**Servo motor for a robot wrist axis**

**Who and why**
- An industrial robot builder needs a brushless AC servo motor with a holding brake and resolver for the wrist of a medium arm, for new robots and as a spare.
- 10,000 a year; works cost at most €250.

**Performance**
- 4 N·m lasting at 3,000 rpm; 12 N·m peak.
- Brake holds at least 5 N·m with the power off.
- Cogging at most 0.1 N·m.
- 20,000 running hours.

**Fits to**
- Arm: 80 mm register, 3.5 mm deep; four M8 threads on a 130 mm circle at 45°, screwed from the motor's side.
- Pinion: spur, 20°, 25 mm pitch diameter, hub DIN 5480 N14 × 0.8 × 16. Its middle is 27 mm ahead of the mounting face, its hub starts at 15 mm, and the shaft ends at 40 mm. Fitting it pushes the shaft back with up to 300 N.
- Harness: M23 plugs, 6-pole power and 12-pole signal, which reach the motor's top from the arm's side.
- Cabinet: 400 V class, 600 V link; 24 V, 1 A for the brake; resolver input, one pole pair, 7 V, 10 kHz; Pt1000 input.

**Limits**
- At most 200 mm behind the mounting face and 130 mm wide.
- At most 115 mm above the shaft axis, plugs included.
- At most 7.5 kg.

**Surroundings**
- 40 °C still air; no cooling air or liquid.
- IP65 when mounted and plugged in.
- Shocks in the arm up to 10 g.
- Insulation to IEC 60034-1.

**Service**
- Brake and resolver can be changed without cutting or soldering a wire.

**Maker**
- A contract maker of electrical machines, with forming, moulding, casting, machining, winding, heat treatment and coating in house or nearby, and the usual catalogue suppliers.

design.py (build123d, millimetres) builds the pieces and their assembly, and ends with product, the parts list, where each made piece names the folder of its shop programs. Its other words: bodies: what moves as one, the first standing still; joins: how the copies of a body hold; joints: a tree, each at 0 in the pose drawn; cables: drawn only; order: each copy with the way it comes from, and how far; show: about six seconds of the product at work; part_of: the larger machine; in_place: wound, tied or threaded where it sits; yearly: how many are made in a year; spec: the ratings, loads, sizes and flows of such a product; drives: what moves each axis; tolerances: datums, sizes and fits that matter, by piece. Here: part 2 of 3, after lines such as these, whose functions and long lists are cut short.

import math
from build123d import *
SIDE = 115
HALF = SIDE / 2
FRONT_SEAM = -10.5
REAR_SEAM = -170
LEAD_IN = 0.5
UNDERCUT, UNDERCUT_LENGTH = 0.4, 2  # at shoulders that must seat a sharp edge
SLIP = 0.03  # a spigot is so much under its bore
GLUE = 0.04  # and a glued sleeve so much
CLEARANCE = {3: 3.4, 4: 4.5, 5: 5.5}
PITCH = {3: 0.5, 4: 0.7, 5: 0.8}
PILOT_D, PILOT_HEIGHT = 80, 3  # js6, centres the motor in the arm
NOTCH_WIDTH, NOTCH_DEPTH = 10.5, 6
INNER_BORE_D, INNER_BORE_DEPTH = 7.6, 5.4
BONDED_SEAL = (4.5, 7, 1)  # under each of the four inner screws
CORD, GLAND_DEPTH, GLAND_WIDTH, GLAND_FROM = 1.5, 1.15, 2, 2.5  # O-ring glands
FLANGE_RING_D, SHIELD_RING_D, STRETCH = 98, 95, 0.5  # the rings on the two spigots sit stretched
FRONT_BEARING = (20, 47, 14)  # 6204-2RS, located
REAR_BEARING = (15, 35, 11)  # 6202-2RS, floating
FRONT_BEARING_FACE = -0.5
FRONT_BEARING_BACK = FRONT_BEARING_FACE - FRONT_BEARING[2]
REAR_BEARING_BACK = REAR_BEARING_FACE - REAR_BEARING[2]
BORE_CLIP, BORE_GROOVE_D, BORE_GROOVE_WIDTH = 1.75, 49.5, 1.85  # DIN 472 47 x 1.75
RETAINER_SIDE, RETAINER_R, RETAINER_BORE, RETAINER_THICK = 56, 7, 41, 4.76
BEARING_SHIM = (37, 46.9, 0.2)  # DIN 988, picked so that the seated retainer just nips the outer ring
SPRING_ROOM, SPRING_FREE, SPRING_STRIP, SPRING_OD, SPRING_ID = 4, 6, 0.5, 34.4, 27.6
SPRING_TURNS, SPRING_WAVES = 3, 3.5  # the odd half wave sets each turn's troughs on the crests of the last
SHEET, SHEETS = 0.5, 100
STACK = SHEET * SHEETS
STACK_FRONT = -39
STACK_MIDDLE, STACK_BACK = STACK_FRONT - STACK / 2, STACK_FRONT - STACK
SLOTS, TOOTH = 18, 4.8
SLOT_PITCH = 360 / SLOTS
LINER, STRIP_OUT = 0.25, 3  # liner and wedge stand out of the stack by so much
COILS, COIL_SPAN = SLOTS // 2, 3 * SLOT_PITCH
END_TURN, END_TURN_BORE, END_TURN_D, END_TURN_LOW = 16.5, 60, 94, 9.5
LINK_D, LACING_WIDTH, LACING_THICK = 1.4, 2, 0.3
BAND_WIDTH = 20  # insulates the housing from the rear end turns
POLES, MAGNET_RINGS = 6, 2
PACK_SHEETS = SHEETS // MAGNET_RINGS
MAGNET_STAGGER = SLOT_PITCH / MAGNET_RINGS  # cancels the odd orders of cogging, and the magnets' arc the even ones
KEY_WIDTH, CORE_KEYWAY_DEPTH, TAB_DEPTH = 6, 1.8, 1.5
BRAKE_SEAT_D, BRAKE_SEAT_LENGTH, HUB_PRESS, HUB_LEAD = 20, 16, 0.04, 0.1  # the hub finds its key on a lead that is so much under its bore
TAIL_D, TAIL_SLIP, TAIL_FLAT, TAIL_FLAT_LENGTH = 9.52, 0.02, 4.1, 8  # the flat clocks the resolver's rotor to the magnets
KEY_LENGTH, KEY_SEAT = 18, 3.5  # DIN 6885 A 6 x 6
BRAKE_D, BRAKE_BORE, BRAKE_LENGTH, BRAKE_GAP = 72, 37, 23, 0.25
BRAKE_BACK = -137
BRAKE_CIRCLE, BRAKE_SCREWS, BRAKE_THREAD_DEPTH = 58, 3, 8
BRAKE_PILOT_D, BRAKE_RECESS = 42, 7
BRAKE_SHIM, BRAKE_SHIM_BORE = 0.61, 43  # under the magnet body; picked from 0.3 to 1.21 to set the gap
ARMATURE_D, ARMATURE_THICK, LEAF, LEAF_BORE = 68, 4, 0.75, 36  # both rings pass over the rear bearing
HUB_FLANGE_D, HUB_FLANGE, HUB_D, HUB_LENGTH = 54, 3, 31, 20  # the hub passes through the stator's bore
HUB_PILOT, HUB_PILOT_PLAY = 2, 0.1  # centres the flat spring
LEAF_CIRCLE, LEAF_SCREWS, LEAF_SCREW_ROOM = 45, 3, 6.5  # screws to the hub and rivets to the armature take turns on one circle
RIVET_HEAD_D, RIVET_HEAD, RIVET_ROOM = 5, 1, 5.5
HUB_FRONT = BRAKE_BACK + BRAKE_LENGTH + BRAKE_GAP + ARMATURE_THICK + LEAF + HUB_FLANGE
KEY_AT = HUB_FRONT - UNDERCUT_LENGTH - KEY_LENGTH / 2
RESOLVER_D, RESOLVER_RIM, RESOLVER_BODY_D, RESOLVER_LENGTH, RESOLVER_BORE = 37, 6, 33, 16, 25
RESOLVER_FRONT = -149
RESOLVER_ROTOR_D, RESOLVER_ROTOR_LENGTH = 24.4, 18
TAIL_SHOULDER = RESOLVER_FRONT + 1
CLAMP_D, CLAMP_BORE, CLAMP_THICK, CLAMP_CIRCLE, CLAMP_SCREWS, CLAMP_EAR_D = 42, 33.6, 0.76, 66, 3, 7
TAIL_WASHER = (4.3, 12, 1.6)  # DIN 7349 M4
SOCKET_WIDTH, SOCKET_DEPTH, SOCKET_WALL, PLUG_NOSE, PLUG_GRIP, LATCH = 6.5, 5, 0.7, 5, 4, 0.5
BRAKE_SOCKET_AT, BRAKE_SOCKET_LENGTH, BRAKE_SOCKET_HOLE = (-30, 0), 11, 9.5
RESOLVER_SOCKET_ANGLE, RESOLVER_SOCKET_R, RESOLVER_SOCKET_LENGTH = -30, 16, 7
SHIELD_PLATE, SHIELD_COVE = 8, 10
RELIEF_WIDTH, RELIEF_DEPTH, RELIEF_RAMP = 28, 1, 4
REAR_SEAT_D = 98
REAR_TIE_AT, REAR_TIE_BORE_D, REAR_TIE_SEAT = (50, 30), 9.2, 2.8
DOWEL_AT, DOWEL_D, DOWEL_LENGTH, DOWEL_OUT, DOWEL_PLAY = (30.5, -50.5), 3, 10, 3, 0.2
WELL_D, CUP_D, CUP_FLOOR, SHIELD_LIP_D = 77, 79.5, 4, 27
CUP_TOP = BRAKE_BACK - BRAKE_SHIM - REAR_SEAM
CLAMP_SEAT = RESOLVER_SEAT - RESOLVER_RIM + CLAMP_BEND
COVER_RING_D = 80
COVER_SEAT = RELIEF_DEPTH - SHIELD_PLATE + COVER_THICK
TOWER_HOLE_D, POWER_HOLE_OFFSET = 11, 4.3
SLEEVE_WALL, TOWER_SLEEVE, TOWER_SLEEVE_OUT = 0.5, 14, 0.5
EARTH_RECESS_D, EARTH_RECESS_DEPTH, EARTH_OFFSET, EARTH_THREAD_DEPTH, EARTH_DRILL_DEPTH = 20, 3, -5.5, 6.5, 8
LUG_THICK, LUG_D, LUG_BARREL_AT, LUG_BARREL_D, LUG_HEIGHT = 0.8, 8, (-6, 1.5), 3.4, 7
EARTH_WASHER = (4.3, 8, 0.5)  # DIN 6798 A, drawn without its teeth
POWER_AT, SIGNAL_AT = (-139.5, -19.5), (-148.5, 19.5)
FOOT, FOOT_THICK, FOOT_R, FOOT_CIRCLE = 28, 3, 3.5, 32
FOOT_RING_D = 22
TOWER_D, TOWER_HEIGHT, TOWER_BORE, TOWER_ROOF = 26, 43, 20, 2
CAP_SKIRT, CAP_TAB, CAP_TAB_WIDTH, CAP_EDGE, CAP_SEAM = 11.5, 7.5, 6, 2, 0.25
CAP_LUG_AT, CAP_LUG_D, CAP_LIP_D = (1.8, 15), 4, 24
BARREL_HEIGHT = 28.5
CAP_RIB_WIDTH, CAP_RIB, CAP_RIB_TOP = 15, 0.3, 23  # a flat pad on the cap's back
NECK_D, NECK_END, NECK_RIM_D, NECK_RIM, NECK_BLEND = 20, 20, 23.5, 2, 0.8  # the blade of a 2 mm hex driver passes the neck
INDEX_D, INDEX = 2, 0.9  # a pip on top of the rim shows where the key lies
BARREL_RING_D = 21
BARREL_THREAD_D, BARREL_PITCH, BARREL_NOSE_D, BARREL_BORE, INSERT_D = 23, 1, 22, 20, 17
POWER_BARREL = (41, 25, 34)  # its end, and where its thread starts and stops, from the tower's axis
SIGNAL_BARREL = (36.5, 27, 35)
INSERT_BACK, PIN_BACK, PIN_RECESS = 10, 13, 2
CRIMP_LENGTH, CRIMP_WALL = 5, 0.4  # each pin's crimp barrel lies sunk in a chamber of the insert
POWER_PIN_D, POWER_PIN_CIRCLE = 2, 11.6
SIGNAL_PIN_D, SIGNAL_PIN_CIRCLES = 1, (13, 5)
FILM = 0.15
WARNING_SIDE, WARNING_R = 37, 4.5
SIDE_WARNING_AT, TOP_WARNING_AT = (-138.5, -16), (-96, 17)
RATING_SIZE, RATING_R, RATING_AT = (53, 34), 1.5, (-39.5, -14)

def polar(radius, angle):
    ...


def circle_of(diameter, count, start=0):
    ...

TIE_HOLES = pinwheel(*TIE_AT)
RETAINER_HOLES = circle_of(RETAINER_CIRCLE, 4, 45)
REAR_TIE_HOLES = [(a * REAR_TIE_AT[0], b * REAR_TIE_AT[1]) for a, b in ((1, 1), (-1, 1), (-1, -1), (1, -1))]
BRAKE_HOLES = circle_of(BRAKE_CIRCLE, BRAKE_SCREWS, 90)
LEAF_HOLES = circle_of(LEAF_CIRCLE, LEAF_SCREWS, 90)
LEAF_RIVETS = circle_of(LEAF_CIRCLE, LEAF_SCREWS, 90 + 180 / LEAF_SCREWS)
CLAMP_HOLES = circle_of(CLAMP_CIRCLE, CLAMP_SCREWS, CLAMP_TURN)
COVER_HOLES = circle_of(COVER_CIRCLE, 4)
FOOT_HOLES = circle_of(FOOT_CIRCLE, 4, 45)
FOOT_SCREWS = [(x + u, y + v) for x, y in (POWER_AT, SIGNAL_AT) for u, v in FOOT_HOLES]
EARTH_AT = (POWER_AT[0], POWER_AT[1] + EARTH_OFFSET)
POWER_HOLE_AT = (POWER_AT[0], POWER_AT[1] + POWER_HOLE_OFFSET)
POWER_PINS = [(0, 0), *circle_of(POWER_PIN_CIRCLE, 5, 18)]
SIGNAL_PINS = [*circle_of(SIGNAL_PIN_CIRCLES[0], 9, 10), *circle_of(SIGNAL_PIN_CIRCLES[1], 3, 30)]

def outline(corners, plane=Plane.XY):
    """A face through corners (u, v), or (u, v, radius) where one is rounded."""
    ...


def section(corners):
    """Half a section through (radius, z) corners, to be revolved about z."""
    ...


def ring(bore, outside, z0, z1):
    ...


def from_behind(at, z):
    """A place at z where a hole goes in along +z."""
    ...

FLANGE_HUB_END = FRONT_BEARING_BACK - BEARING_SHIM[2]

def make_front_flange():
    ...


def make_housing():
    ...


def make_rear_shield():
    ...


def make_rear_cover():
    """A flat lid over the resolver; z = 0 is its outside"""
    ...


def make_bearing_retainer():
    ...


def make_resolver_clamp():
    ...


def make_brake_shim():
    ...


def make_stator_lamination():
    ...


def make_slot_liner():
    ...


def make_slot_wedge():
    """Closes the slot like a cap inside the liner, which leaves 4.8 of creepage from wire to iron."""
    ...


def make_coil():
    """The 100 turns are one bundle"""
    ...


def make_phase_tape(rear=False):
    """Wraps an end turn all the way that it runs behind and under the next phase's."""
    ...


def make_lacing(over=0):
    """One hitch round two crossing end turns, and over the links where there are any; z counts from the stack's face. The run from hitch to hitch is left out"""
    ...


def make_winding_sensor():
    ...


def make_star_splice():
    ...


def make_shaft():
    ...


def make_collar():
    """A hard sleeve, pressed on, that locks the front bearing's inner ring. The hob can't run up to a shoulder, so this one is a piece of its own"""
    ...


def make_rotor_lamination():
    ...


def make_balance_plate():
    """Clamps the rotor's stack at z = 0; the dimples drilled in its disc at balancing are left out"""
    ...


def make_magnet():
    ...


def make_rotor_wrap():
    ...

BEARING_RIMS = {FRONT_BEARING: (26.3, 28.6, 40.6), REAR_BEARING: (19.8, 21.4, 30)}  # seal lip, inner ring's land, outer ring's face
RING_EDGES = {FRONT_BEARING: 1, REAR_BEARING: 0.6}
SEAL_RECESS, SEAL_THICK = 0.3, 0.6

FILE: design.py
def make_inner_ring(size):
    bore, width, step = size[0] / 2, size[2], SEAL_RECESS + SEAL_THICK + 0.1
    lip, land, _ = (d / 2 for d in BEARING_RIMS[size])
    half = [(bore, RING_EDGES[size]), (bore + RING_EDGES[size], 0), (lip, 0), (lip, step), (land, step)]
    with BuildPart() as inner:
        revolve(section(half + [(r, width - z) for r, z in half[::-1]]), Axis.Z)
    return inner.part


def make_outer_ring(size):
    """With balls, cage and both seals as one solid"""
    outside, width, step = size[1] / 2, size[2], SEAL_RECESS + SEAL_THICK
    lip, land, rim = (d / 2 for d in BEARING_RIMS[size])
    half = [(land + 0.05, step), (lip + 0.1, step), (lip + 0.1, SEAL_RECESS), (rim, SEAL_RECESS), (rim, 0), (outside - RING_EDGES[size], 0), (outside, RING_EDGES[size])]
    with BuildPart() as outer:
        revolve(section(half + [(r, width - z) for r, z in half[::-1]]), Axis.Z)
    return outer.part


def make_bore_circlip():
    """DIN 472 47 x 1.75, its eyes toward +y."""
    outside = BORE_GROOVE_D / 2
    with BuildPart() as clip:
        with BuildSketch():
            Circle(outside)
            with Locations((0, 1)):
                Circle(outside - 3.4, mode=Mode.SUBTRACT)
            for angle in (90 - 14, 90 + 14):
                with Locations(polar(outside - 3.4, angle)):
                    RectangleRounded(6, 5.5, 1.8, rotation=angle)
                with Locations(polar(outside - 3.8, angle)):
                    Circle(1.25, mode=Mode.SUBTRACT)
            with Locations((0, outside)):
                Rectangle(6, 16, mode=Mode.SUBTRACT)
        extrude(amount=BORE_CLIP)
    return clip.part


def make_wave_spring():
    """One strip, coiled crest to crest, 44 N/mm: 90 N on the floating bearing. Its crests are drawn 0.15 into both seats"""
    sunk, apart, steps, half_waves = 0.15, 0.02, 6, round(2 * SPRING_WAVES)
    pitch, first = (SPRING_ROOM + 2 * sunk + apart) / SPRING_TURNS, (SPRING_STRIP - SPRING_ROOM) / 2 - sunk
    crests = [first + pitch * (k // half_waves) + (pitch - SPRING_STRIP - apart) * (k % 2) for k in range(SPRING_TURNS * half_waves)]
    heights = [(a + b) / 2 + (a - b) / 2 * math.cos(math.pi * k / steps) for a, b in zip(crests, crests[1:]) for k in range(steps)] + crests[-1:]
    with BuildPart() as spring:
        loft([ring(SPRING_ID, SPRING_OD, z - SPRING_STRIP / 2, z + SPRING_STRIP / 2).rotate(Axis.Z, 360 / half_waves * k / steps) for k, z in enumerate(heights)], ruled=True)
    return spring.part


def make_o_ring(bore, cord):
    with BuildPart() as o_ring:
        Torus((bore + cord) / 2, cord / 2)
    return o_ring.part


def make_key():
    with BuildPart() as key:
        with BuildSketch():
            SlotOverall(KEY_LENGTH, KEY_WIDTH)
        extrude(amount=KEY_WIDTH)
    return key.part


def make_dowel():
    with BuildPart() as dowel:
        Cylinder(DOWEL_D / 2, DOWEL_LENGTH, align=(Align.CENTER, Align.CENTER, Align.MIN))
        chamfer(dowel.edges().filter_by(GeomType.CIRCLE), 0.3)
    return dowel.part


def make_washer(bore, outside, thick):
    """Any plain ring: a washer, shim or band."""
    with BuildPart() as washer:
        revolve(ring(bore, outside, 0, thick), Axis.Z)
    return washer.part


def make_sleeve(hole, length):
    """Lines a hole that leads pass through"""
    with BuildPart() as sleeve:
        revolve(ring(hole - 2 * SLEEVE_WALL, hole - GLUE, 0, length), Axis.Z)
    return sleeve.part


def make_screw(kind, d, length):
    """A socket screw: ISO 4762 "cap", ISO 7380 "button" or ISO 10642 "sunk"."""
    r, tip = d / 2, 0.12 * d
    head, top, key = {("cap", 4): (7, 4, 3), ("cap", 5): (8.5, 5, 4), ("button", 3): (5.7, 1.65, 2), ("button", 4): (7.6, 2.2, 2.5), ("sunk", 3): (6.72, 0, 2)}[kind, d]
    shape = {"cap": [(head / 2 - 0.4, top), (head / 2, top - 0.4), (head / 2, 0), (r, 0)],
             "button": [(0.25 * head, top), (0.41 * head, 0.66 * top, head / 3), (head / 2, 0.2 * top), (head / 2, 0), (r, 0)],
             "sunk": [(head / 2, 0), (r, r - head / 2)]}[kind]
    with BuildPart() as screw:
        revolve(section([(0, top), *shape, (r, tip - length), (r - tip, -length), (0, -length)]), Axis.Z)
        with BuildSketch(Plane.XY.offset(top)):
            RegularPolygon(key / 2, 6, major_radius=False)
        extrude(amount=-0.55 * (top or key), mode=Mode.SUBTRACT)
    return screw.part


# ---- Brake and resolver


def make_brake_body():
    """Outer and inner pole, with the coil potted between them; z = 0 bears on the shim."""
    outer, bore = BRAKE_D / 2, BRAKE_BORE / 2
    with BuildPart() as body:
        revolve(section([(BRAKE_PILOT_D / 2 + LEAD_IN, 0), (outer - 1, 0), (outer, 1), (outer, 5), (outer - 1.5, 5), (outer - 1.5, 8), (outer, 8),
                         (outer, BRAKE_LENGTH - 2), (outer - 2, BRAKE_LENGTH), (outer - 6, BRAKE_LENGTH), (outer - 6, BRAKE_LENGTH - 1),
                         (bore + 5, BRAKE_LENGTH - 1), (bore + 5, BRAKE_LENGTH), (bore, BRAKE_LENGTH), (bore, BRAKE_RECESS),
                         (BRAKE_PILOT_D / 2, BRAKE_RECESS), (BRAKE_PILOT_D / 2, LEAD_IN)]), Axis.Z)
        with Locations(*BRAKE_HOLES):
            Hole(4 / 2, BRAKE_THREAD_DEPTH)
    return body.part


def make_brake_hub():
    """A keyed flange hub; z = 0 is pressed against the shaft's shoulder. The heads of the armature's rivets stand in its three plain holes."""
    bore, flange, pilot, step = BRAKE_SEAT_D / 2, HUB_FLANGE_D / 2, (LEAF_BORE - HUB_PILOT_PLAY) / 2, -HUB_FLANGE - HUB_PILOT
    with BuildPart() as hub:
        revolve(section([(bore + LEAD_IN, 0), (flange - LEAD_IN, 0), (flange, -LEAD_IN), (flange, LEAD_IN - HUB_FLANGE), (flange - LEAD_IN, -HUB_FLANGE),
                         (pilot, -HUB_FLANGE), (pilot, step + LEAD_IN), (pilot - LEAD_IN, step), (HUB_D / 2, step), (HUB_D / 2, -HUB_LENGTH),
                         (bore, -HUB_LENGTH), (bore, -LEAD_IN)]), Axis.Z)
        with Locations(*LEAF_HOLES):
            Hole(3 / 2)
        with Locations(*LEAF_RIVETS):
            Hole(RIVET_ROOM / 2)
        with Locations((0, bore, -HUB_LENGTH / 2)):
            Box(KEY_WIDTH, 2 * (KEY_WIDTH - KEY_SEAT + 0.3), HUB_LENGTH, mode=Mode.SUBTRACT)
    return hub.part


def make_brake_armature():
    """Flat spring and armature, riveted together; z = 0 lies on the hub's flange. The screws' heads bear on the spring, and stand free in the armature."""
    with BuildPart() as armature:
        revolve(ring(BRAKE_BORE, ARMATURE_D, -LEAF - ARMATURE_THICK, -LEAF), Axis.Z)
        with Locations(*LEAF_HOLES):
            Hole(LEAF_SCREW_ROOM / 2)
        revolve(ring(LEAF_BORE, HUB_FLANGE_D, -LEAF, 0), Axis.Z)
        with Locations(*LEAF_HOLES):
            Hole(CLEARANCE[3] / 2)
        with Locations(*LEAF_RIVETS):
            Cylinder(RIVET_HEAD_D / 2, RIVET_HEAD, align=(Align.CENTER, Align.CENTER, Align.MIN))
    return armature.part


def make_resolver_stator():
    rim, body = (RESOLVER_D - SLIP) / 2, RESOLVER_BODY_D / 2
    with BuildPart() as stator:
        revolve(section([(RESOLVER_BORE / 2, 0), (rim - LEAD_IN, 0), (rim, -LEAD_IN), (rim, -RESOLVER_RIM), (body, -RESOLVER_RIM),
                         (body, -RESOLVER_LENGTH, 1), (RESOLVER_BORE / 2, -RESOLVER_LENGTH)]), Axis.Z)
    return stator.part


def make_resolver_rotor():
    """A sleeve with the wound core in front and the rotary transformer behind."""
    with BuildPart() as rotor:
        revolve(ring(TAIL_D, 14, -RESOLVER_ROTOR_LENGTH, 0), Axis.Z)
        revolve(ring(14, RESOLVER_ROTOR_D - 3, -10, -1), Axis.Z)
        revolve(ring(14, RESOLVER_ROTOR_D, -8, -3), Axis.Z)
        revolve(ring(14, RESOLVER_ROTOR_D, -15.5, -11), Axis.Z)
        with Locations((0, TAIL_FLAT + 0.05, -RESOLVER_ROTOR_LENGTH)):
            Box(TAIL_D / 2, 1, TAIL_FLAT_LENGTH - 1, align=(Align.CENTER, Align.MIN, Align.MIN))
    return rotor.part


def plug_nose():
    """One corner is cut, so that the plug goes in one way only."""
    u, v = SOCKET_WIDTH / 2 - SOCKET_WALL, SOCKET_DEPTH / 2 - SOCKET_WALL
    return outline([(-u, -v), (u - 1, -v), (u, 1 - v), (u, v), (-u, v)])


def make_socket(length):
    """Its mouth is z = 0, with a catch for the plug's latch. The contacts are left out"""
    side = SOCKET_DEPTH / 2
    with BuildPart() as socket:
        Box(SOCKET_WIDTH, SOCKET_DEPTH, length, align=(Align.CENTER, Align.CENTER, Align.MAX))
        extrude(plug_nose(), amount=PLUG_NOSE, dir=(0, 0, -1), mode=Mode.SUBTRACT)
        extrude(outline([(side, -1), (side + LATCH, -2.5), (side + LATCH, -3), (side, -3)], Plane.YZ), amount=1, both=True)
    return socket.part


def make_plug():
    side = SOCKET_DEPTH / 2
    inner, outer = side + LATCH + 0.1, side + LATCH + 0.7
    with BuildPart() as plug:
        Box(SOCKET_WIDTH, SOCKET_DEPTH, PLUG_GRIP, align=(Align.CENTER, Align.CENTER, Align.MIN))
        extrude(plug_nose(), amount=PLUG_NOSE, dir=(0, 0, -1))
        extrude(outline([(side, PLUG_GRIP), (outer, PLUG_GRIP), (outer, -4.5), (inner, -4.5), (side + 0.05, -3.5), (side + 0.05, -3.05), (inner, -3.05),
                         (inner, PLUG_GRIP - 1), (side, PLUG_GRIP - 1)], Plane.YZ), amount=1, both=True)
    return plug.part


# ---- Receptacles: the foot stands on z = 0 and the barrel points along +x

BARREL_PLANE = Plane((0, 0, BARREL_HEIGHT), x_dir=(0, 1, 0), z_dir=(1, 0, 0))


def tower():
    with BuildPart() as shell:
        revolve(section([(TOWER_BORE / 2, 0), (TOWER_D / 2, 0), (TOWER_D / 2, TOWER_HEIGHT, 0.8), (0, TOWER_HEIGHT),
                         (0, TOWER_HEIGHT - TOWER_ROOF), (TOWER_BORE / 2, TOWER_HEIGHT - TOWER_ROOF)]), Axis.Z)
    return shell.part


def cap_region(seam):
    """The side view of the cap, which forms the roof and the back of the tower, grown by the seam."""
    brow, back = BARREL_HEIGHT + NECK_D / 2 + 1 - seam, -TOWER_D
    return outline([(back, CAP_SKIRT - seam), (-CAP_TAB_WIDTH - seam, CAP_SKIRT - seam), (-CAP_TAB_WIDTH - seam, CAP_TAB - seam), (seam, CAP_TAB - seam),
                    (CAP_EDGE + seam, brow, 4), (TOWER_D, brow), (TOWER_D, TOWER_HEIGHT + 1), (back, TOWER_HEIGHT + 1)], Plane.XZ)


def cap_lugs():
    """Two round lugs on the cap's inner lip hook it into the elbow's wall"""
    with BuildPart() as lugs:
        revolve(ring(TOWER_BORE, CAP_LIP_D, 0, TOWER_HEIGHT), Axis.Z)
        with BuildSketch(Plane.XZ):
            with Locations(CAP_LUG_AT):
                Circle(CAP_LUG_D / 2)
        extrude(amount=TOWER_D, both=True, mode=Mode.INTERSECT)
    return lugs.part


def make_elbow():
    scallop = 3.3
    with BuildPart() as elbow:
        add(tower())
        with BuildSketch(BARREL_PLANE):
            Circle(NECK_D / 2)
        extrude(amount=NECK_END)
        fillet([e for e in elbow.edges().filter_by(GeomType.BSPLINE) if abs(math.hypot((e @ 0.5).X, (e @ 0.5).Y) - TOWER_D / 2) < 0.01], NECK_BLEND)
        with BuildSketch(BARREL_PLANE.offset(NECK_END - NECK_RIM)):
            Circle(NECK_RIM_D / 2)
            with Locations((0, NECK_RIM_D / 2 + INDEX - INDEX_D / 2)):
                Circle(INDEX_D / 2)
        extrude(amount=NECK_RIM)
        with Locations(*[(u, v, FOOT_THICK) for u, v in FOOT_HOLES]):
            with Locations((0, 0, 3)):
                Cylinder(scallop + 0.7, 6, mode=Mode.SUBTRACT)
            with Locations((0, 0, 6)):
                Cone(scallop + 0.7, scallop - 0.6, 10, align=(Align.CENTER, Align.CENTER, Align.MIN), mode=Mode.SUBTRACT)
        with BuildSketch():
            RectangleRounded(FOOT, FOOT, FOOT_R)
            with Locations(*FOOT_HOLES):
                Circle(1.6, mode=Mode.SUBTRACT)
        extrude(amount=FOOT_THICK)
        Hole(TOWER_BORE / 2)
        with BuildSketch(BARREL_PLANE):
            Circle(INSERT_D / 2)
        extrude(amount=NECK_END, mode=Mode.SUBTRACT)
        extrude(cap_region(0), amount=TOWER_D, both=True, mode=Mode.SUBTRACT)
        add(cap_lugs(), mode=Mode.SUBTRACT)
        revolve(ring(FOOT_RING_D, FOOT_RING_D + 2 * GLAND_WIDTH, 0, GLAND_DEPTH), Axis.Z, mode=Mode.SUBTRACT)
    return elbow.part


def make_elbow_cap():
    with BuildPart() as cap:
        add(tower())
        extrude(cap_region(-CAP_SEAM), amount=TOWER_D, both=True, mode=Mode.INTERSECT)
        with BuildSketch(Plane.XY.offset(CAP_SKIRT + CAP_SEAM)):
            with Locations((-TOWER_D / 2 - CAP_RIB, 0)):
                RectangleRounded(2 * TOWER_ROOF + 1, CAP_RIB_WIDTH, 0.8, align=(Align.MIN, Align.CENTER))
            Circle(TOWER_BORE / 2, mode=Mode.SUBTRACT)
        extrude(amount=CAP_RIB_TOP - CAP_SKIRT)
        # A lip inside the seam closes it
        with BuildPart(mode=Mode.PRIVATE) as lip:
            revolve(ring(TOWER_BORE, CAP_LIP_D, 0, TOWER_HEIGHT - 1), Axis.Z)
            extrude(cap_region(0), amount=TOWER_D, both=True, mode=Mode.INTERSECT)
        add(lip.part)
        add(cap_lugs())
    return cap.part


def make_barrel(end, thread_from, thread_to):
    """M23 x 1 for the plug's nut; z counts from the tower's axis. The thread is drawn as rings"""
    crest, root, nose, groove = BARREL_THREAD_D / 2, BARREL_THREAD_D / 2 - 0.5, BARREL_NOSE_D / 2, BARREL_RING_D / 2
    thread = [p for k in range(round((thread_to - thread_from) / BARREL_PITCH))
              for z in [thread_from + k * BARREL_PITCH] for p in ((crest, z + 0.1), (root, z + 0.5), (crest, z + 0.9))]
    with BuildPart() as barrel:
        revolve(section([(INSERT_D / 2, NECK_END), (root, NECK_END), (root, NECK_END + 0.6), (groove, NECK_END + 0.6), (groove, NECK_END + 2.4), (crest, NECK_END + 2.4),
                         *thread, (nose, thread_to + 0.4), (nose, end - 0.3), (nose - 0.3, end), (BARREL_BORE / 2, end), (BARREL_BORE / 2, NECK_END + 3), (INSERT_D / 2, NECK_END + 3)]), Axis.Z)
    return barrel.part


def make_insert(end, pins, pin_d, cup):
    """The pin carrier, with a collar that lines the barrel and a key for the plug."""
    face, bore = end - cup, BARREL_BORE / 2
    with BuildPart() as insert:
        revolve(section([(0, INSERT_BACK), (INSERT_D / 2, INSERT_BACK), (INSERT_D / 2, NECK_END + 3), (bore, NECK_END + 3), (bore, end - 1),
                         (bore - 0.7, end - 1), (bore - 0.7, face), (0, face)]), Axis.Z)
        with Locations((0, 1 - bore, (face + end - 2) / 2)):
            Box(1.6, 1.4, end - 2 - face)
        with Locations(*[from_behind(p, INSERT_BACK) for p in pins]):
            CounterBoreHole(pin_d / 2, pin_d / 2 + CRIMP_WALL, PIN_BACK + CRIMP_LENGTH - INSERT_BACK)
    return insert.part


def make_pin(end, d):
    tip, crimp, shoulder = end - PIN_RECESS, d / 2 + CRIMP_WALL, PIN_BACK + CRIMP_LENGTH
    with BuildPart() as pin:
        revolve(section([(0, PIN_BACK), (crimp, PIN_BACK), (crimp, shoulder), (d / 2, shoulder), (d / 2, tip, 0.45 * d), (0, tip)]), Axis.Z)
    return pin.part


def make_earth_terminal():
    with BuildPart() as lug:
        with BuildSketch():
            Circle(LUG_D / 2)
            SlotCenterPoint((LUG_BARREL_AT[0] / 2, LUG_BARREL_AT[1] / 2), LUG_BARREL_AT, LUG_BARREL_D + 0.4)
            Circle(4.3 / 2, mode=Mode.SUBTRACT)
        extrude(amount=LUG_THICK)
        with BuildSketch():
            with Locations(LUG_BARREL_AT):
                Circle(LUG_BARREL_D / 2)
        extrude(amount=LUG_HEIGHT)
    return lug.part


# ---- Labels


def warning_corners():
    return [(*p, WARNING_R) for p in circle_of(2 * WARNING_SIDE / math.sqrt(3) + 4 * WARNING_R, 3, 90)]


def make_warning_label():
    with BuildPart() as label:
        extrude(outline(warning_corners()), amount=FILM, dir=(0, 0, 1))
    return label.part


def make_rating_label():
    with BuildPart() as label:
        with BuildSketch():
            RectangleRounded(*RATING_SIZE, RATING_R)
        extrude(amount=FILM)
    return label.part


# ---- Places


def on_axis(x, turn=0, at=(0, 0)):
    """Lays a piece's z along the shaft, with its origin at x and at (y, z) from the axis."""
    return Location(Plane((x, at[0], HALF + at[1]), x_dir=(0, 1, 0), z_dir=(1, 0, 0))) * Rot(0, 0, turn)


def from_rear(x, at=(0, 0)):
    return on_axis(x, at=at) * Rot(180, 0, 0)


def on_top(at, height=0):
    return Pos(*at, SIDE + height)


def in_barrel(at, pin=(0, 0)):
    return on_top(at) * BARREL_PLANE.location * Pos(*pin)


WINDING_BACK = STACK_BACK - END_TURN
COIL_ANGLES = [COIL_SPAN / 2 + 2 * SLOT_PITCH * k for k in range(COILS)]
CROWN_ANGLE, CROWN_R = -22, 39  # the flat crown of an end turn, from its coil's middle
SENSOR_ANGLE, SPLICE_ANGLE = COIL_ANGLES[1] - SLOT_PITCH / 2, COIL_ANGLES[0] - SLOT_PITCH / 2
LACING_ANGLES = [angle - SLOT_PITCH for angle in COIL_ANGLES]
MAGNET_PLACES = [(STACK_MIDDLE + way * STACK / 4, 360 * k / POLES + way * MAGNET_STAGGER / 2) for way in (1, -1) for k in range(POLES)]
RESOLVER_BACK = TAIL_SHOULDER - RESOLVER_ROTOR_LENGTH
CLAMP_BACK = REAR_SEAM + CLAMP_SEAT - CLAMP_THICK
BRAKE_SOCKET_PLACE = from_rear(BRAKE_BACK - BRAKE_SOCKET_LENGTH, BRAKE_SOCKET_AT)
RESOLVER_SOCKET_X = RESOLVER_FRONT - RESOLVER_LENGTH - SOCKET_DEPTH / 2
RESOLVER_SOCKET_PLACE = on_axis(RESOLVER_SOCKET_X, RESOLVER_SOCKET_ANGLE) * Plane((RESOLVER_SOCKET_R, 0, 0), x_dir=(0, -1, 0), z_dir=(1, 0, 0)).location
COVER_BACK = REAR_SEAM - SHIELD_PLATE + RELIEF_DEPTH
GLAND_MIDDLE = GLAND_FROM + GLAND_WIDTH / 2

if __name__ == "__main__":
    stator_lamination, rotor_lamination = make_stator_lamination(), make_rotor_lamination()
    liner, wedge, coil, magnet, balance_plate = make_slot_liner(), make_slot_wedge(), make_coil(), make_magnet(), make_balance_plate()
    elbow, cap, warning_label = make_elbow(), make_elbow_cap(), make_warning_label()
    power_pin, signal_pin = make_pin(POWER_BARREL[0], POWER_PIN_D), make_pin(SIGNAL_BARREL[0], SIGNAL_PIN_D)
    tie_screw, retainer_screw, short_screw = make_screw("cap", 5, 16), make_screw("cap", 4, 18), make_screw("cap", 4, 10)
    button_screw, cover_screw, foot_ring = make_screw("button", 3, 8), make_screw("sunk", 3, 8), make_o_ring(FOOT_RING_D, CORD)
    leaf_screw, tower_sleeve, bonded_seal = make_screw("button", 3, 6), make_sleeve(TOWER_HOLE_D, TOWER_SLEEVE), make_washer(*BONDED_SEAL)
    front_tape, rear_tape, front_lacing, rear_lacing = make_phase_tape(), make_phase_tape(rear=True), make_lacing(), make_lacing(LINK_D + 0.1)
    plug, barrel_ring = make_plug(), make_o_ring(BARREL_RING_D, CORD)
    assembly = Compound(children=[
        on_axis(FRONT_SEAM) * make_housing(),  # Housing-1
        on_axis(0) * make_front_flange(),  # Front flange-1
        on_axis(FRONT_SEAM - GLAND_MIDDLE) * make_o_ring(FLANGE_RING_D + STRETCH, CORD),  # Flange O-ring-1
        *[on_axis(-NOTCH_DEPTH, at=p) * tie_screw for p in TIE_HOLES],  # Flange screw
        on_axis(FRONT_BEARING_FACE) * make_bore_circlip(),  # Bearing circlip-1
        on_axis(FRONT_BEARING_BACK) * make_outer_ring(FRONT_BEARING),  # Front bearing outer ring-1
        on_axis(FRONT_BEARING_BACK) * make_inner_ring(FRONT_BEARING),  # Front bearing inner ring-1
        on_axis(FLANGE_HUB_END) * make_washer(*BEARING_SHIM),  # Bearing shim-1
        on_axis(FLANGE_HUB_END - RETAINER_THICK) * make_bearing_retainer(),  # Bearing retainer-1
        *[on_axis(PILOT_HEIGHT - INNER_BORE_DEPTH, at=p) * bonded_seal for p in RETAINER_HOLES],  # Retainer seal
        *[on_axis(PILOT_HEIGHT - INNER_BORE_DEPTH + BONDED_SEAL[2], at=p) * retainer_screw for p in RETAINER_HOLES],  # Retainer screw
        *[on_axis(STACK_BACK + SHEET * k) * stator_lamination for k in range(SHEETS)],  # Stator lamination
        *[on_axis(STACK_MIDDLE, SLOT_PITCH * k) * liner for k in range(SLOTS)],  # Slot liner
        *[on_axis(STACK_MIDDLE, SLOT_PITCH * k) * wedge for k in range(SLOTS)],  # Slot wedge
        *[on_axis(STACK_MIDDLE, angle) * coil for angle in COIL_ANGLES],  # Stator coil
        *[on_axis(STACK_MIDDLE, angle) * front_tape for angle in COIL_ANGLES],  # Front phase tape
        *[on_axis(STACK_MIDDLE, angle) * rear_tape for angle in COIL_ANGLES],  # Rear phase tape
        *[on_axis(STACK_FRONT, angle) * front_lacing for angle in LACING_ANGLES],  # Front lacing
        *[on_axis(STACK_BACK, angle) * Rot(180, 0, 0) * rear_lacing for angle in LACING_ANGLES],  # Rear lacing
        on_axis(WINDING_BACK, SENSOR_ANGLE) * Pos(CROWN_R, 0) * Rot(180, 0, 0) * make_winding_sensor(),  # Winding sensor-1
        on_axis(WINDING_BACK, SPLICE_ANGLE) * Pos(CROWN_R, 0) * Rot(180, 0, 0) * make_star_splice(),  # Star splice-1
        from_rear(STACK_BACK - 0.5) * make_washer(REAR_SEAT_D - GLUE - 2 * LINER, REAR_SEAT_D - GLUE, BAND_WIDTH),  # Insulating band-1
        on_axis(0) * make_shaft(),  # Shaft-1
        on_axis(FRONT_BEARING_FACE) * make_collar(),  # Shaft collar-1
        *[place * balance_plate for place in (on_axis(STACK_FRONT), from_rear(STACK_BACK))],  # Balance plate
        *[on_axis(STACK_FRONT - SHEET * (k + 1)) * rotor_lamination for k in range(PACK_SHEETS)],  # Rotor lamination
        *[on_axis(STACK_MIDDLE - SHEET * k) * Rot(0, 180, 0) * rotor_lamination for k in range(PACK_SHEETS)],  # Rotor lamination
        *[on_axis(x, angle) * magnet for x, angle in MAGNET_PLACES],  # Rotor magnet
        on_axis(STACK_BACK) * make_rotor_wrap(),  # Rotor wrap-1
        Pos(KEY_AT, 0, HALF + BRAKE_SEAT_D / 2 - KEY_SEAT) * make_key(),  # Brake key-1
        on_axis(HUB_FRONT) * make_brake_hub(),  # Brake hub-1
        on_axis(HUB_FRONT - HUB_FLANGE) * make_brake_armature(),  # Brake armature-1
        *[from_rear(HUB_FRONT - HUB_FLANGE - LEAF, p) * leaf_screw for p in LEAF_HOLES],  # Armature screw
        on_axis(BRAKE_BACK) * make_brake_body(),  # Brake body-1
        BRAKE_SOCKET_PLACE * make_socket(BRAKE_SOCKET_LENGTH),  # Brake socket-1
        BRAKE_SOCKET_PLACE * plug,  # Brake plug-1
        on_axis(BRAKE_BACK - BRAKE_SHIM) * make_brake_shim(),  # Brake shim-1
        *[from_rear(REAR_SEAM + CUP_TOP - CUP_FLOOR, p) * short_screw for p in BRAKE_HOLES],  # Brake screw
        on_axis(REAR_BEARING_BACK) * make_outer_ring(REAR_BEARING),  # Rear bearing outer ring-1

        on_axis(REAR_BEARING_BACK) * make_inner_ring(REAR_BEARING),  # Rear bearing inner ring-1
        on_axis(REAR_BEARING_BACK - SPRING_ROOM / 2) * make_wave_spring(),  # Wave spring-1
        on_axis(REAR_SEAM) * make_rear_shield(),  # Rear shield-1
        on_axis(REAR_SEAM + GLAND_MIDDLE) * make_o_ring(SHIELD_RING_D + STRETCH, CORD),  # Shield O-ring-1
        on_axis(REAR_SEAM - DOWEL_OUT, at=DOWEL_AT) * make_dowel(),  # Shield dowel-1
        *[from_rear(REAR_SEAM - REAR_TIE_SEAT, p) * tie_screw for p in REAR_TIE_HOLES],  # Shield screw
        on_axis(TAIL_SHOULDER) * make_resolver_rotor(),  # Resolver rotor-1
        from_rear(RESOLVER_BACK) * make_washer(*TAIL_WASHER),  # Resolver washer-1
        from_rear(RESOLVER_BACK - TAIL_WASHER[2]) * short_screw,  # Resolver screw-1
        on_axis(RESOLVER_FRONT) * make_resolver_stator(),  # Resolver stator-1
        RESOLVER_SOCKET_PLACE * make_socket(RESOLVER_SOCKET_LENGTH),  # Resolver socket-1
        RESOLVER_SOCKET_PLACE * plug,  # Resolver plug-1
        on_axis(CLAMP_BACK) * make_resolver_clamp(),  # Resolver clamp-1
        *[from_rear(CLAMP_BACK, p) * leaf_screw for p in CLAMP_HOLES],  # Clamp screw
        on_axis(REAR_SEAM + COVER_SEAT + GLAND_DEPTH / 2) * make_o_ring(COVER_RING_D, CORD),  # Cover O-ring-1
        on_axis(COVER_BACK) * make_rear_cover(),  # Rear cover-1
        *[from_rear(COVER_BACK, p) * cover_screw for p in COVER_HOLES],  # Cover screw
        on_top(EARTH_AT, -EARTH_RECESS_DEPTH) * make_earth_terminal(),  # Earth terminal-1
        on_top(EARTH_AT, LUG_THICK - EARTH_RECESS_DEPTH) * make_washer(*EARTH_WASHER),  # Earth washer-1
        on_top(EARTH_AT, LUG_THICK + EARTH_WASHER[2] - EARTH_RECESS_DEPTH) * make_screw("button", 4, 6),  # Earth screw-1
        *[on_top(p, TOWER_SLEEVE_OUT - TOWER_SLEEVE) * tower_sleeve for p in (POWER_HOLE_AT, SIGNAL_AT)],  # Lead sleeve
        on_top(POWER_AT) * elbow,  # Power connector elbow-1
        on_top(POWER_AT) * cap,  # Power connector cap-1
        in_barrel(POWER_AT) * make_barrel(*POWER_BARREL),  # Power connector barrel-1
        in_barrel(POWER_AT) * Pos(0, 0, NECK_END + CORD) * barrel_ring,  # Power connector ring-1
        in_barrel(POWER_AT) * make_insert(POWER_BARREL[0], POWER_PINS, POWER_PIN_D, 13),  # Power connector insert-1
        *[in_barrel(POWER_AT, p) * power_pin for p in POWER_PINS],  # Power connector pin
        on_top(SIGNAL_AT) * elbow,  # Signal connector elbow-1
        on_top(SIGNAL_AT) * cap,  # Signal connector cap-1
        in_barrel(SIGNAL_AT) * make_barrel(*SIGNAL_BARREL),  # Signal connector barrel-1
        in_barrel(SIGNAL_AT) * Pos(0, 0, NECK_END + CORD) * barrel_ring,  # Signal connector ring-1
        in_barrel(SIGNAL_AT) * make_insert(SIGNAL_BARREL[0], SIGNAL_PINS, SIGNAL_PIN_D, 9),  # Signal connector insert-1
        *[in_barrel(SIGNAL_AT, p) * signal_pin for p in SIGNAL_PINS],  # Signal connector pin
        *[on_top(p, GLAND_DEPTH / 2) * foot_ring for p in (POWER_AT, SIGNAL_AT)],  # Connector O-ring
        *[on_top(p, FOOT_THICK) * button_screw for p in FOOT_SCREWS],  # Connector screw
        Pos(SIDE_WARNING_AT[0], -HALF, HALF + SIDE_WARNING_AT[1]) * Rot(90, 0, 0) * warning_label,  # Warning label-1
        on_top(TOP_WARNING_AT) * Rot(0, 0, 180) * warning_label,  # Warning label-2
        on_top(RATING_AT) * make_rating_label(),  # Rating label-1
    ])


# ---- Wiring


def lead(d, colour, corners):
    """A lead through its corners, each bent at 3.5 diameters."""
    points = [Vector(c) for c in corners]
    ways = [(b - a).normalized() for a, b in zip(points, points[1:])]
    through = [(points[0], ways[0])]
    for corner, before, after in zip(points[1:], ways, ways[1:]):
        reach = max(3.5 * d * math.tan(math.radians(before.get_angle(after) / 2)), d)
        through += [(corner - before * reach, before), (corner + after * reach, after)]
    through.append((points[-1], ways[-1]))
    return {"d": d, "finish": f"{colour} plastic", "through": [["frame", [round(v, 2) for v in p], [round(v, 3) for v in way]] for p, way in through]}


def around(x, radius, angle):
    y, z = polar(radius, angle)
    return x, y, HALF + z


def down_the_tower(at, pin, lane, aside=0):
    """From a pin's crimp barrel back into the tower, and down it to the housing's top."""
    x, y, z = at[0], at[1] + pin[0], SIDE + BARREL_HEIGHT + pin[1]
    mouth = [(x + INSERT_BACK + 0.5, y, z)] if aside else []
    return [(x + PIN_BACK, y, z), *mouth, (x + lane[0], y + aside, z), (x + lane[0], at[1] + lane[1], SIDE + 2)]


def under_the_tower(at, lane, radius):
    y = at[1] + lane[1]
    return at[0] + lane[0], y, HALF + math.sqrt(radius ** 2 - y ** 2)


def phase_lead(colour, pin, lane, aside, coil, by_way_of):
    way = [around(x, 42, angle) for x, angle in by_way_of]
    return lead(1.8, colour, [*down_the_tower(POWER_AT, POWER_PINS[pin], lane, aside), under_the_tower(POWER_AT, lane, 41), *way, around(WINDING_BACK, 42, COIL_ANGLES[coil] - 5)])


def beside(corners, offset):
    """The corners of a lead that keeps its place in a bundle, which starts downward; offset: along x and y there."""
    points, shift = [Vector(c) for c in corners], Vector(*offset)
    ways = [(b - a).normalized() for a, b in zip(points, points[1:])]
    path = []
    for corner, before, after in zip(points[1:], ways, [*ways[1:], ways[-1]]):
        mitre = before + after
        shift -= before * (shift.dot(mitre) / before.dot(mitre))
        path.append(tuple(corner + shift))
        shift -= after * shift.dot(after)
    return path


def pigtail(d, colour, at, pin, lane, offset, way):
    """From a pin down its tower, through the shield's window and round the well to a plug. Stretched out, it reaches 50 beyond the housing's open end."""
    middle = [(at[0] + lane[0], at[1] + lane[1], SIDE), under_the_tower(at, lane, 44), *way]
    return lead(d, colour, [*down_the_tower(at, pin, (lane[0] + offset[0], lane[1] + offset[1])), *beside(middle, offset)])


def brake_lead(colour, pin, offset):
    x, radius, plug = REAR_SEAM + 3, -BRAKE_SOCKET_AT[0], BRAKE_BACK - BRAKE_SOCKET_LENGTH - PLUG_GRIP
    way = [around(plug + 1, 28, 114), around(x, 28, 114), around(x, 28, 147), around(x, radius, 180), around(plug, radius, 180)]
    return pigtail(1.3, colour, POWER_AT, POWER_PINS[pin], (-3.2, POWER_HOLE_OFFSET), (0, offset), way)


def earth_lead():
    x, y = POWER_AT[0] + LUG_BARREL_AT[0], EARTH_AT[1] + LUG_BARREL_AT[1]
    z, top = SIDE + BARREL_HEIGHT, SIDE - EARTH_RECESS_DEPTH + LUG_HEIGHT
    return lead(1.8, "green", [(POWER_AT[0] + PIN_BACK, POWER_AT[1], z), (x, POWER_AT[1], z), (x, y, top + 6), (x, y, top)])


def resolver_lead(colour, pin, offset):
    x, plug = RESOLVER_SOCKET_X, RESOLVER_SOCKET_R + PLUG_GRIP
    way = [around(SIGNAL_AT[0] - 4, 29, 60), around(x, 29, 60), around(x, 27, 30), around(x, 29, 0), around(x, 29, RESOLVER_SOCKET_ANGLE), around(x, plug, RESOLVER_SOCKET_ANGLE)]
    return pigtail(0.9, colour, SIGNAL_AT, SIGNAL_PINS[pin], (-2, 1), (offset[0], -offset[1]), way)


def sensor_lead(colour, pin, lane, side):
    way = [around(BRAKE_BACK + 12, 43, SENSOR_ANGLE + 6 + side), around(WINDING_BACK - 2, CROWN_R, SENSOR_ANGLE + side)]
    return lead(0.9, colour, [*down_the_tower(SIGNAL_AT, SIGNAL_PINS[pin], lane), under_the_tower(SIGNAL_AT, lane, 42), *way])


def coil_link(colour, start, end):
    """A sleeved link that is laced to the rear end turns, between two places (radius, angle)."""
    steps = max(round(abs(end[1] - start[1]) / 20), 1)
    through = []
    for k in range(steps + 1):
        radius, angle = (a + (b - a) * k / steps for a, b in zip(start, end))
        way = polar(1, angle + math.copysign(90, end[1] - start[1]))
        through.append(["frame", [round(v, 2) for v in around(WINDING_BACK - 0.75, radius, angle)], [0, *(round(v, 3) for v in way)]])
    return {"d": LINK_D, "finish": f"{colour} plastic", "through": through}


def phase_links(colour, first, radius, into_splice):
    """Three coils of a phase in series, and on to the star point."""
    a, b, c = (COIL_ANGLES[first] + CROWN_ANGLE + 120 * k for k in range(3))
    leaves = c + (4 if c < 360 else 24)
    return [coil_link(colour, (radius, a + 4), (radius, b - 2)), coil_link(colour, (radius, b + 4), (radius, c - 2)),
            coil_link(colour, (radius + 11 * (c > 360), leaves), (CROWN_R + into_splice[0], 360 + SPLICE_ANGLE + into_splice[1]))]


# ---- The product


def copies(name, count):
    return [f"{name}-{k + 1}" for k in range(count)]


def made(name, material, finish, **more):
    return {name: {"folder": name.lower().replace(" ", "_"), "material": material, "finish": finish, **more}}


def bought(name, sold_as, **more):
    return {name: {"bought": sold_as, **more}}


def receptacle(kind, sold_as, pin_grams):
    return {**bought(f"{kind} connector elbow", sold_as, material="zinc", finish=BLACK, grams=42),
            **bought(f"{kind} connector cap", sold_as, material="zinc", finish=BLACK, grams=28),
            **bought(f"{kind} connector barrel", sold_as, material="brass C360", finish="#8c8672 paint", grams=16),
            **bought(f"{kind} connector ring", sold_as, material="rubber FKM", finish="black rubber", grams=0.2),
            **bought(f"{kind} connector insert", sold_as, material="PBT-GF30 V0", finish="#23253a plastic", grams=5),
            **bought(f"{kind} connector pin", sold_as, material="brass C360", finish="gold", grams=pin_grams)}


def receptacle_parts(kind, pins):
    return [*[f"{kind} connector {part}-1" for part in ("elbow", "cap", "barrel", "ring", "insert")], *copies(f"{kind} connector pin", len(pins))]


def put(names, way=None, travel=None):
    step = {"put": [names] if isinstance(names, str) else names}
    return {**step, "from": list(way), "travel": travel} if way else step


def foot_screws(first):
    """The two under the neck are brought in from the front and then dropped, and a straight 2 mm blade drives them; the two behind come straight down."""
    names = copies("Connector screw", len(FOOT_SCREWS))[first:first + 4]
    return [{"put": [names[0], names[3]], "path": [[0, 0, 8.5], [35, 0, 0]]}, put(names[1:3], ABOVE, 45)]


BLACK = "#34333d paint"
FRONT, REAR, ABOVE = (1, 0, 0), (-1, 0, 0), (0, 0, 1)
STATOR_SHEETS, ROTOR_SHEETS = copies("Stator lamination", SHEETS), copies("Rotor lamination", SHEETS)
LINERS, WEDGES, STATOR_COILS = copies("Slot liner", SLOTS), copies("Slot wedge", SLOTS), copies("Stator coil", COILS)
ROTOR_PACKS = (ROTOR_SHEETS[:PACK_SHEETS], ROTOR_SHEETS[PACK_SHEETS:])
TAPES = [copies(f"{end} phase tape", COILS) for end in ("Front", "Rear")]
LACINGS = [copies(f"{end} lacing", COILS) for end in ("Front", "Rear")]
MAGNETS = copies("Rotor magnet", POLES * MAGNET_RINGS)
BEARING_KIND = "2RS, C3, FKM seals, polyurea grease for 150 C"
BRAKE = "permanent-magnet holding brake 6 N m, 24 V 14 W, with varistor"
RESOLVER = "frameless resolver size 15, 1 pole pair, 7 V 10 kHz"
BRAKE_BODY, RESOLVER_STATOR = f"{BRAKE}: magnet body with 2-way socket", f"{RESOLVER}: stator with 6-way socket"
PHASE_TAPE, LACING = "aramid tape 0.25 x 10, class H", "braided aramid lacing tape 2 x 0.3, class H"

product = {
    "name": "AC servo motor for a robot wrist axis",
    "yearly": 10000,
    "part_of": "industrial robot",
    "pieces": {
        **made("Housing", "aluminium 6063-T6", BLACK),
        **made("Front flange", "aluminium A380", "aluminium"),
        **made("Rear shield", "aluminium A380", BLACK),
        **made("Rear cover", "aluminium 5052-H32", BLACK),
        **made("Bearing retainer", "mild steel S235", "zinc steel"),
        **made("Resolver clamp", "stainless spring steel 301", "steel", flexible=True),
        **made("Brake shim", "stainless steel 304", "steel"),
        **made("Stator lamination", "electrical steel M400-50A", "steel"),
        **made("Slot liner", "PPSU", "#d9c9a0 plastic"),
        **made("Slot wedge", "PPSU", "#d9c9a0 plastic"),
        **made("Shaft", "alloy steel 42CrMo4", "steel"),
        **made("Shaft collar", "bearing steel 100Cr6", "steel"),
        **made("Rotor lamination", "electrical steel M400-50A", "steel"),
        **made("Balance plate", "brass C360", "brass"),
        **made("Warning label", "PET", "#e3c937 plastic"),
        **made("Rating label", "PET", "#e9e7d5 plastic"),
        # Wire and tapes are bought and wound here
        **bought("Stator coil", "enamelled copper wire 0.67 mm, grade 2, class 200; 100 turns", material="copper", finish="copper", grams=66),
        **bought("Front phase tape", PHASE_TAPE, material="aramid paper", finish="#efe9d6 plastic", grams=0.2),
        **bought("Rear phase tape", PHASE_TAPE, material="aramid paper", finish="#efe9d6 plastic", grams=0.2),
        **bought("Front lacing", LACING, material="aramid cord", finish="white plastic", grams=0.04),
        **bought("Rear lacing", LACING, material="aramid cord", finish="white plastic", grams=0.04),
        **bought("Winding sensor", "Pt1000 winding temperature sensor, sleeved", material="glass fibre", finish="white plastic", grams=0.1),
        **bought("Star splice", "insulated crimp splice 1.5 mm2", material="copper", finish="#d9c9a0 plastic", grams=0.6),
        **bought("Rotor magnet", "NdFeB N38UH arc magnet R27 x R24 x 50 deg x 24.8, radially oriented, nickel plated, not yet magnetised", material="NdFeB", finish="nickel", grams=12.5),
        **bought("Rotor wrap", "glass banding tape 0.2 x 10, resin impregnated; 2 layers", material="glass fibre", finish="#b9a66b plastic", grams=6),
        # Both bearings are ordered C3, as their seats take up normal clearance, and with seals and grease for a frame at 110 C
        **bought("Front bearing outer ring", "BEARING 6204", variant=BEARING_KIND, finish="blackened steel"),
        **bought("Front bearing inner ring", "BEARING 6204", variant=BEARING_KIND, finish="steel"),
        **bought("Rear bearing outer ring", "BEARING 6202", variant=BEARING_KIND),
        **bought("Rear bearing inner ring", "BEARING 6202", variant=BEARING_KIND),
        **bought("Bearing circlip", "DIN 472 circlip 47 x 1.75", material="spring steel", finish="blackened steel", grams=7, flexible=True),
        **bought("Wave spring", f"crest-to-crest wave spring {SPRING_OD} x {SPRING_ID} x {SPRING_STRIP}, {SPRING_TURNS} turns of {SPRING_WAVES} waves, free height {SPRING_FREE}, stainless",
                 material="stainless spring steel 301", finish="steel", grams=3.7, flexible=True),
        **bought("Brake key", "DIN 6885 parallel key A 6 x 6 x 18", material="steel C45", finish="steel", grams=4.7),
        **bought("Brake body", BRAKE_BODY, material="mild steel S235", finish="zinc steel", grams=400,
                 threads=[{"male": False, "d": 4, "pitch": PITCH[4], "from": [u, v, 0], "to": [u, v, BRAKE_THREAD_DEPTH]} for u, v in BRAKE_HOLES]),
        **bought("Brake hub", f"{BRAKE}: flange hub, bore {BRAKE_SEAT_D} H7 with keyway", material="steel C45", finish="blackened steel", grams=104,
                 threads=[{"male": False, "d": 3, "pitch": PITCH[3], "from": [u, v, -HUB_FLANGE], "to": [u, v, 0]} for u, v in LEAF_HOLES]),
        **bought("Brake armature", f"{BRAKE}: armature with flat spring", material="mild steel S235", finish="blackened steel", grams=85),
        **bought("Resolver stator", RESOLVER_STATOR, material="stainless steel 304", finish="steel", grams=48),
        **bought("Resolver rotor", f"{RESOLVER}: rotor", material="stainless steel 304", finish="copper", grams=38),
        **bought("Brake socket", BRAKE_BODY, material="PBT-GF30 V0", finish="black plastic", grams=0.5),
        **bought("Resolver socket", RESOLVER_STATOR, material="PBT-GF30 V0", finish="black plastic", grams=0.3),
        **bought("Brake plug", "keyed crimp plug with latch, 2 way, 3 A, 125 C", material="PBT-GF30 V0", finish="white plastic", grams=0.4),
        **bought("Resolver plug", "keyed crimp plug with latch, 6 way, 1 A, 125 C", material="PBT-GF30 V0", finish="white plastic", grams=0.4),
        **bought("Resolver washer", "DIN 7349 thick washer M4, 4.3 x 12 x 1.6", material="steel C45", finish="zinc steel", grams=1.2),
        **receptacle("Power", "M23 angled power receptacle, 6 pins, 630 V 28 A, IP67", 0.9),
        **receptacle("Signal", "M23 angled signal receptacle, 12 pins, 160 V 7 A, IP67", 0.25),
        **bought("Earth terminal", "ring terminal M4, 1.5 mm2, 90 deg", material="copper", finish="tin", grams=0.9),
        **bought("Earth washer", "DIN 6798 A serrated lock washer M4, 4.3 x 8 x 0.5", material="spring steel", finish="zinc steel", grams=0.1),
        **bought("Bearing shim", "DIN 988 shim 37 x 47 x 0.2", material="spring steel", finish="steel", grams=1),
        **bought("Retainer seal", "bonded seal M4, 4.5 x 7 x 1, steel with FKM lip", material="mild steel S235", finish="zinc steel", grams=0.15),
        **bought("Insulating band", "self-adhesive aramid tape 0.25 x 20, class H", material="aramid paper", finish="#efe9d6 plastic", grams=1.5),
        **bought("Lead sleeve", "silicone sleeving 10 x 0.5, 14 long", material="silicone", finish="#a5482f rubber", grams=0.3),
        **bought("Flange O-ring", f"ORING {FLANGE_RING_D}x{CORD}", material="rubber FKM"),
        **bought("Shield O-ring", f"ORING {SHIELD_RING_D}x{CORD}", material="rubber FKM"),
        **bought("Cover O-ring", f"ORING {COVER_RING_D}x{CORD}", material="rubber FKM"),
        **bought("Connector O-ring", f"ORING {FOOT_RING_D}x{CORD}", material="rubber FKM"),
        **bought("Shield dowel", "ISO2338 3x10"),
        # All screws but the earth screw are set with medium thread lock. M5: 5.5 N m; M4: 2.5, the resolver's 1.5; M3: 0.8
        **bought("Flange screw", "ISO4762 M5x16", finish="blackened steel"),
        **bought("Shield screw", "ISO4762 M5x16", finish="blackened steel"),
        **bought("Retainer screw", "ISO4762 M4x18", finish="blackened steel"),
        **bought("Brake screw", "ISO4762 M4x10"),
        **bought("Resolver screw", "ISO4762 M4x10"),
        **bought("Armature screw", "ISO7380 M3x6"),
        **bought("Clamp screw", "ISO7380 M3x6"),
        **bought("Connector screw", "ISO7380 M3x8", finish="blackened steel"),
        **bought("Cover screw", "ISO10642 M3x8", finish="blackened steel"),
        **bought("Earth screw", "ISO7380 M4x6"),
    },
    "bodies": {
        "frame": ["Housing-1"],
        "rotor": ["Shaft-1", "Shaft collar-1", "Front bearing inner ring-1", "Rear bearing inner ring-1", *copies("Balance plate", 2), *ROTOR_SHEETS, *MAGNETS,
                  "Rotor wrap-1", "Brake key-1", "Brake hub-1", "Brake armature-1", *copies("Armature screw", LEAF_SCREWS), "Resolver rotor-1", "Resolver washer-1", "Resolver screw-1"],
    },
    "joins": [
        # The stator stack is welded along its grooves and shrunk into the housing, and each rotor pack is welded along its ribs; the beads are left out
        *[[a, b, "weld"] for pack in (STATOR_SHEETS, *ROTOR_PACKS) for a, b in zip(pack, pack[1:])],
        *[[sheet, "Housing-1", "press"] for sheet in STATOR_SHEETS[round(UNDERCUT_LENGTH / SHEET):]],
        *[[strip, STATOR_SHEETS[SHEETS // 2], "glue"] for strip in LINERS],
        *[[coil_copy, strips[(2 * k + side) % SLOTS], "glue"] for k, coil_copy in enumerate(STATOR_COILS) for side in (0, 3) for strips in (LINERS, WEDGES)],
        *[[tape, coil_copy, "glue"] for end in TAPES for tape, coil_copy in zip(end, STATOR_COILS)],
        *[[hitch, coil_copy, "tie"] for end in LACINGS for hitch, coil_copy in zip(end, STATOR_COILS)],
        ["Winding sensor-1", STATOR_COILS[1], "glue"],
        ["Star splice-1", STATOR_COILS[0], "glue"],
        *[[piece, "Shaft-1", "press"] for piece in (*ROTOR_SHEETS, *copies("Balance plate", 2), "Shaft collar-1", "Brake hub-1", "Front bearing inner ring-1", "Rear bearing inner ring-1")],
        *[[magnet_copy, ROTOR_SHEETS[(2 * (k // POLES) + 1) * SHEETS // (2 * MAGNET_RINGS)], "glue"] for k, magnet_copy in enumerate(MAGNETS)],
        *[["Rotor wrap-1", magnet_copy, "glue"] for magnet_copy in MAGNETS],
        ["Bearing circlip-1", "Front flange-1", "snap"],
        *[[f"{unit} plug-1", f"{unit} socket-1", "snap"] for unit in ("Brake", "Resolver")],
        ["Shield dowel-1", "Housing-1", "press"],
        *[[lining, "Housing-1", "glue"] for lining in ("Insulating band-1", *copies("Lead sleeve", 2))],
        *[[label, "Housing-1", "glue"] for label in ("Warning label-1", "Warning label-2", "Rating label-1")],
    ],
    "joints": [{"name": "shaft", "type": "hinge", "on": "frame", "moves": "rotor", "at": [0, 0, HALF], "axis": [1, 0, 0]}],
    "drives": [{"joint": "shaft", "by": [STATOR_COILS[0], "Rotor wrap-1"], "rated": 4, "peak": 12, "speed": 18000, "brake": True}],
    # Power: three phases from the cabinet's inverter (600 V link, 2.8 A, 8.4 A peak) by 1 mm2 leads to the first coil of each phase; earth to the housing.
    # Brake: 24 V 0.6 A from the cabinet's brake output, by the same receptacle and the brake's plug. The cabinet fuses both, and its stop circuit cuts both.
    # Signals: excitation (7 V, 38 mA), sine and cosine pairs to the resolver's plug, and a pair to the Pt1000, from the cabinet's resolver input.
    "cables": [
        phase_lead("black", 1, (0.8, 7.8), 0, 1, [(-128, 98), (-119, 80)]),
        phase_lead("brown", 2, (2.4, 4.6), -3.5, 2, [(-124, 107)]),
        phase_lead("grey", 3, (1, 1), -1.5, 3, [(-122, 127)]),
        earth_lead(),
        brake_lead("red", 4, -1),
        brake_lead("blue", 5, 1),
        *phase_links("black", 1, 36, (1, -6.6)),
        *phase_links("brown", 2, 34.5, (-1, -6.6)),
        *phase_links("grey", 3, 33, (0, 6.6)),
        *[resolver_lead(colour, pin, offset) for colour, pin, offset in zip(("red", "black", "yellow", "blue", "white", "orange"), (1, 2, 3, 0, 9, 8), circle_of(3.2, 6, 30))],
        sensor_lead("white", 6, (3.5, -1), 1),
        sensor_lead("brown", 7, (3.5, 1), -1),
    ],
    "order": [
        put("Housing-1"),
        # One stroke of the inserter draws in coils and wedges; the end turns are then taped, formed and laced.
        # The whole is impregnated with class H resin, whose film isn't drawn
        {"group": "stator", "steps": [
            put(STATOR_SHEETS[0]),
            *[put(sheet, FRONT, 10) for sheet in STATOR_SHEETS[1:]],
            put(LINERS, FRONT, 60),
            put(WEDGES, FRONT, 60),
            *[{"put": [coil_copy], "in_place": "wound"} for coil_copy in STATOR_COILS],
            {"put": [*TAPES[0], *TAPES[1]], "in_place": "wound"},
            put(["Winding sensor-1", "Star splice-1"], REAR, 10),
            {"put": [*LACINGS[0], *LACINGS[1]], "in_place": "tied"},
        ]},
        put("Insulating band-1", REAR, 90),
        # The housing is at 180 C, where the stack slides in with 0.2 of play; its leads need only lie toward the top
        put("@stator", FRONT, 100),
        # The receptacles are wired while the housing's rear end is open; the pigtails for brake and resolver then hang out of it
        put("Earth terminal-1", ABOVE, 10),
        put("Earth washer-1", ABOVE, 10),
        put("Earth screw-1", ABOVE, 15),
        put(copies("Lead sleeve", 2), ABOVE, 20),
        put(copies("Connector O-ring", 2), ABOVE, 10),
        put(receptacle_parts("Signal", SIGNAL_PINS), ABOVE, 10),
        *foot_screws(4),
        put(receptacle_parts("Power", POWER_PINS), ABOVE, 10),
        *foot_screws(0),
        {"group": "rotor", "steps": [
            put("Shaft-1"),
            # Both plates go on at 250 C, and are held against shoulder and stack while they cool
            put("Balance plate-1", REAR, 145),
            *[step for name, pack in zip(("front pack", "rear pack"), ROTOR_PACKS) for step in (
                {"group": name, "steps": [put(pack[0]), *[put(sheet, REAR, 10) for sheet in pack[1:]]]}, put(f"@{name}", REAR, 135))],
            put("Balance plate-2", REAR, 85),
            *[put(magnet_copy, (0, *polar(1, angle)), 10) for magnet_copy, (_, angle) in zip(MAGNETS, MAGNET_PLACES)],
            {"put": ["Rotor wrap-1"], "in_place": "wound"},
            put("Brake key-1", ABOVE, 10),
            # Hub and rear bearing are pressed on the bare rotor, whose front shoulder stands on a tube anvil; both pass through the stator later
            put("Brake hub-1", REAR, 70),
            # The rotor is now balanced, and magnetised in a six-pole fixture: north and south by turns, clocked by the tail's flat
            put(["Rear bearing outer ring-1", "Rear bearing inner ring-1"], REAR, 40),
            {"group": "flange", "steps": [
                put("Front flange-1"),
                put("Bearing circlip-1", FRONT, 10),
                put("Flange O-ring-1", REAR, 10),
                put(["Front bearing outer ring-1", "Front bearing inner ring-1"], REAR, 25),
                put("Bearing shim-1", REAR, 10),
                put("Bearing retainer-1", REAR, 10),
                put(copies("Retainer seal", 4), FRONT, 10),
                put(copies("Retainer screw", 4), FRONT, 25),
            ]},
            # Front bearing and collar are pressed on with the tail's shoulder on a tube anvil, so that no balls take the load
            put("@flange", FRONT, 65),
            put("Shaft collar-1", FRONT, 45),
        ]},
        put("@rotor", FRONT, 165),
        put(copies("Flange screw", 4), FRONT, 25),
        # The armature is wider than the stator's bore: it comes from the rear, over the bearing. Its screws hold 14 N m by friction
        put("Brake armature-1", REAR, 70),
        put(copies("Armature screw", LEAF_SCREWS), REAR, 70),
        put("Shield dowel-1", REAR, 15),
        # The brake's shim is picked for a gap of 0.2 to 0.3: from the armature's depth under the housing's end, with the shaft pushed forward,
        # and the poles' height over the shield's joint face. The gap opens by 0.1 when hot; the brake works up to 0.5
        {"group": "shield", "steps": [
            put("Rear shield-1"),
            put("Shield O-ring-1", FRONT, 45),
            put("Wave spring-1", FRONT, 20),
            put("Brake shim-1", FRONT, 10),
            put(["Brake body-1", "Brake socket-1"], FRONT, 20),
            put(copies("Brake screw", BRAKE_SCREWS), REAR, 50),
        ]},
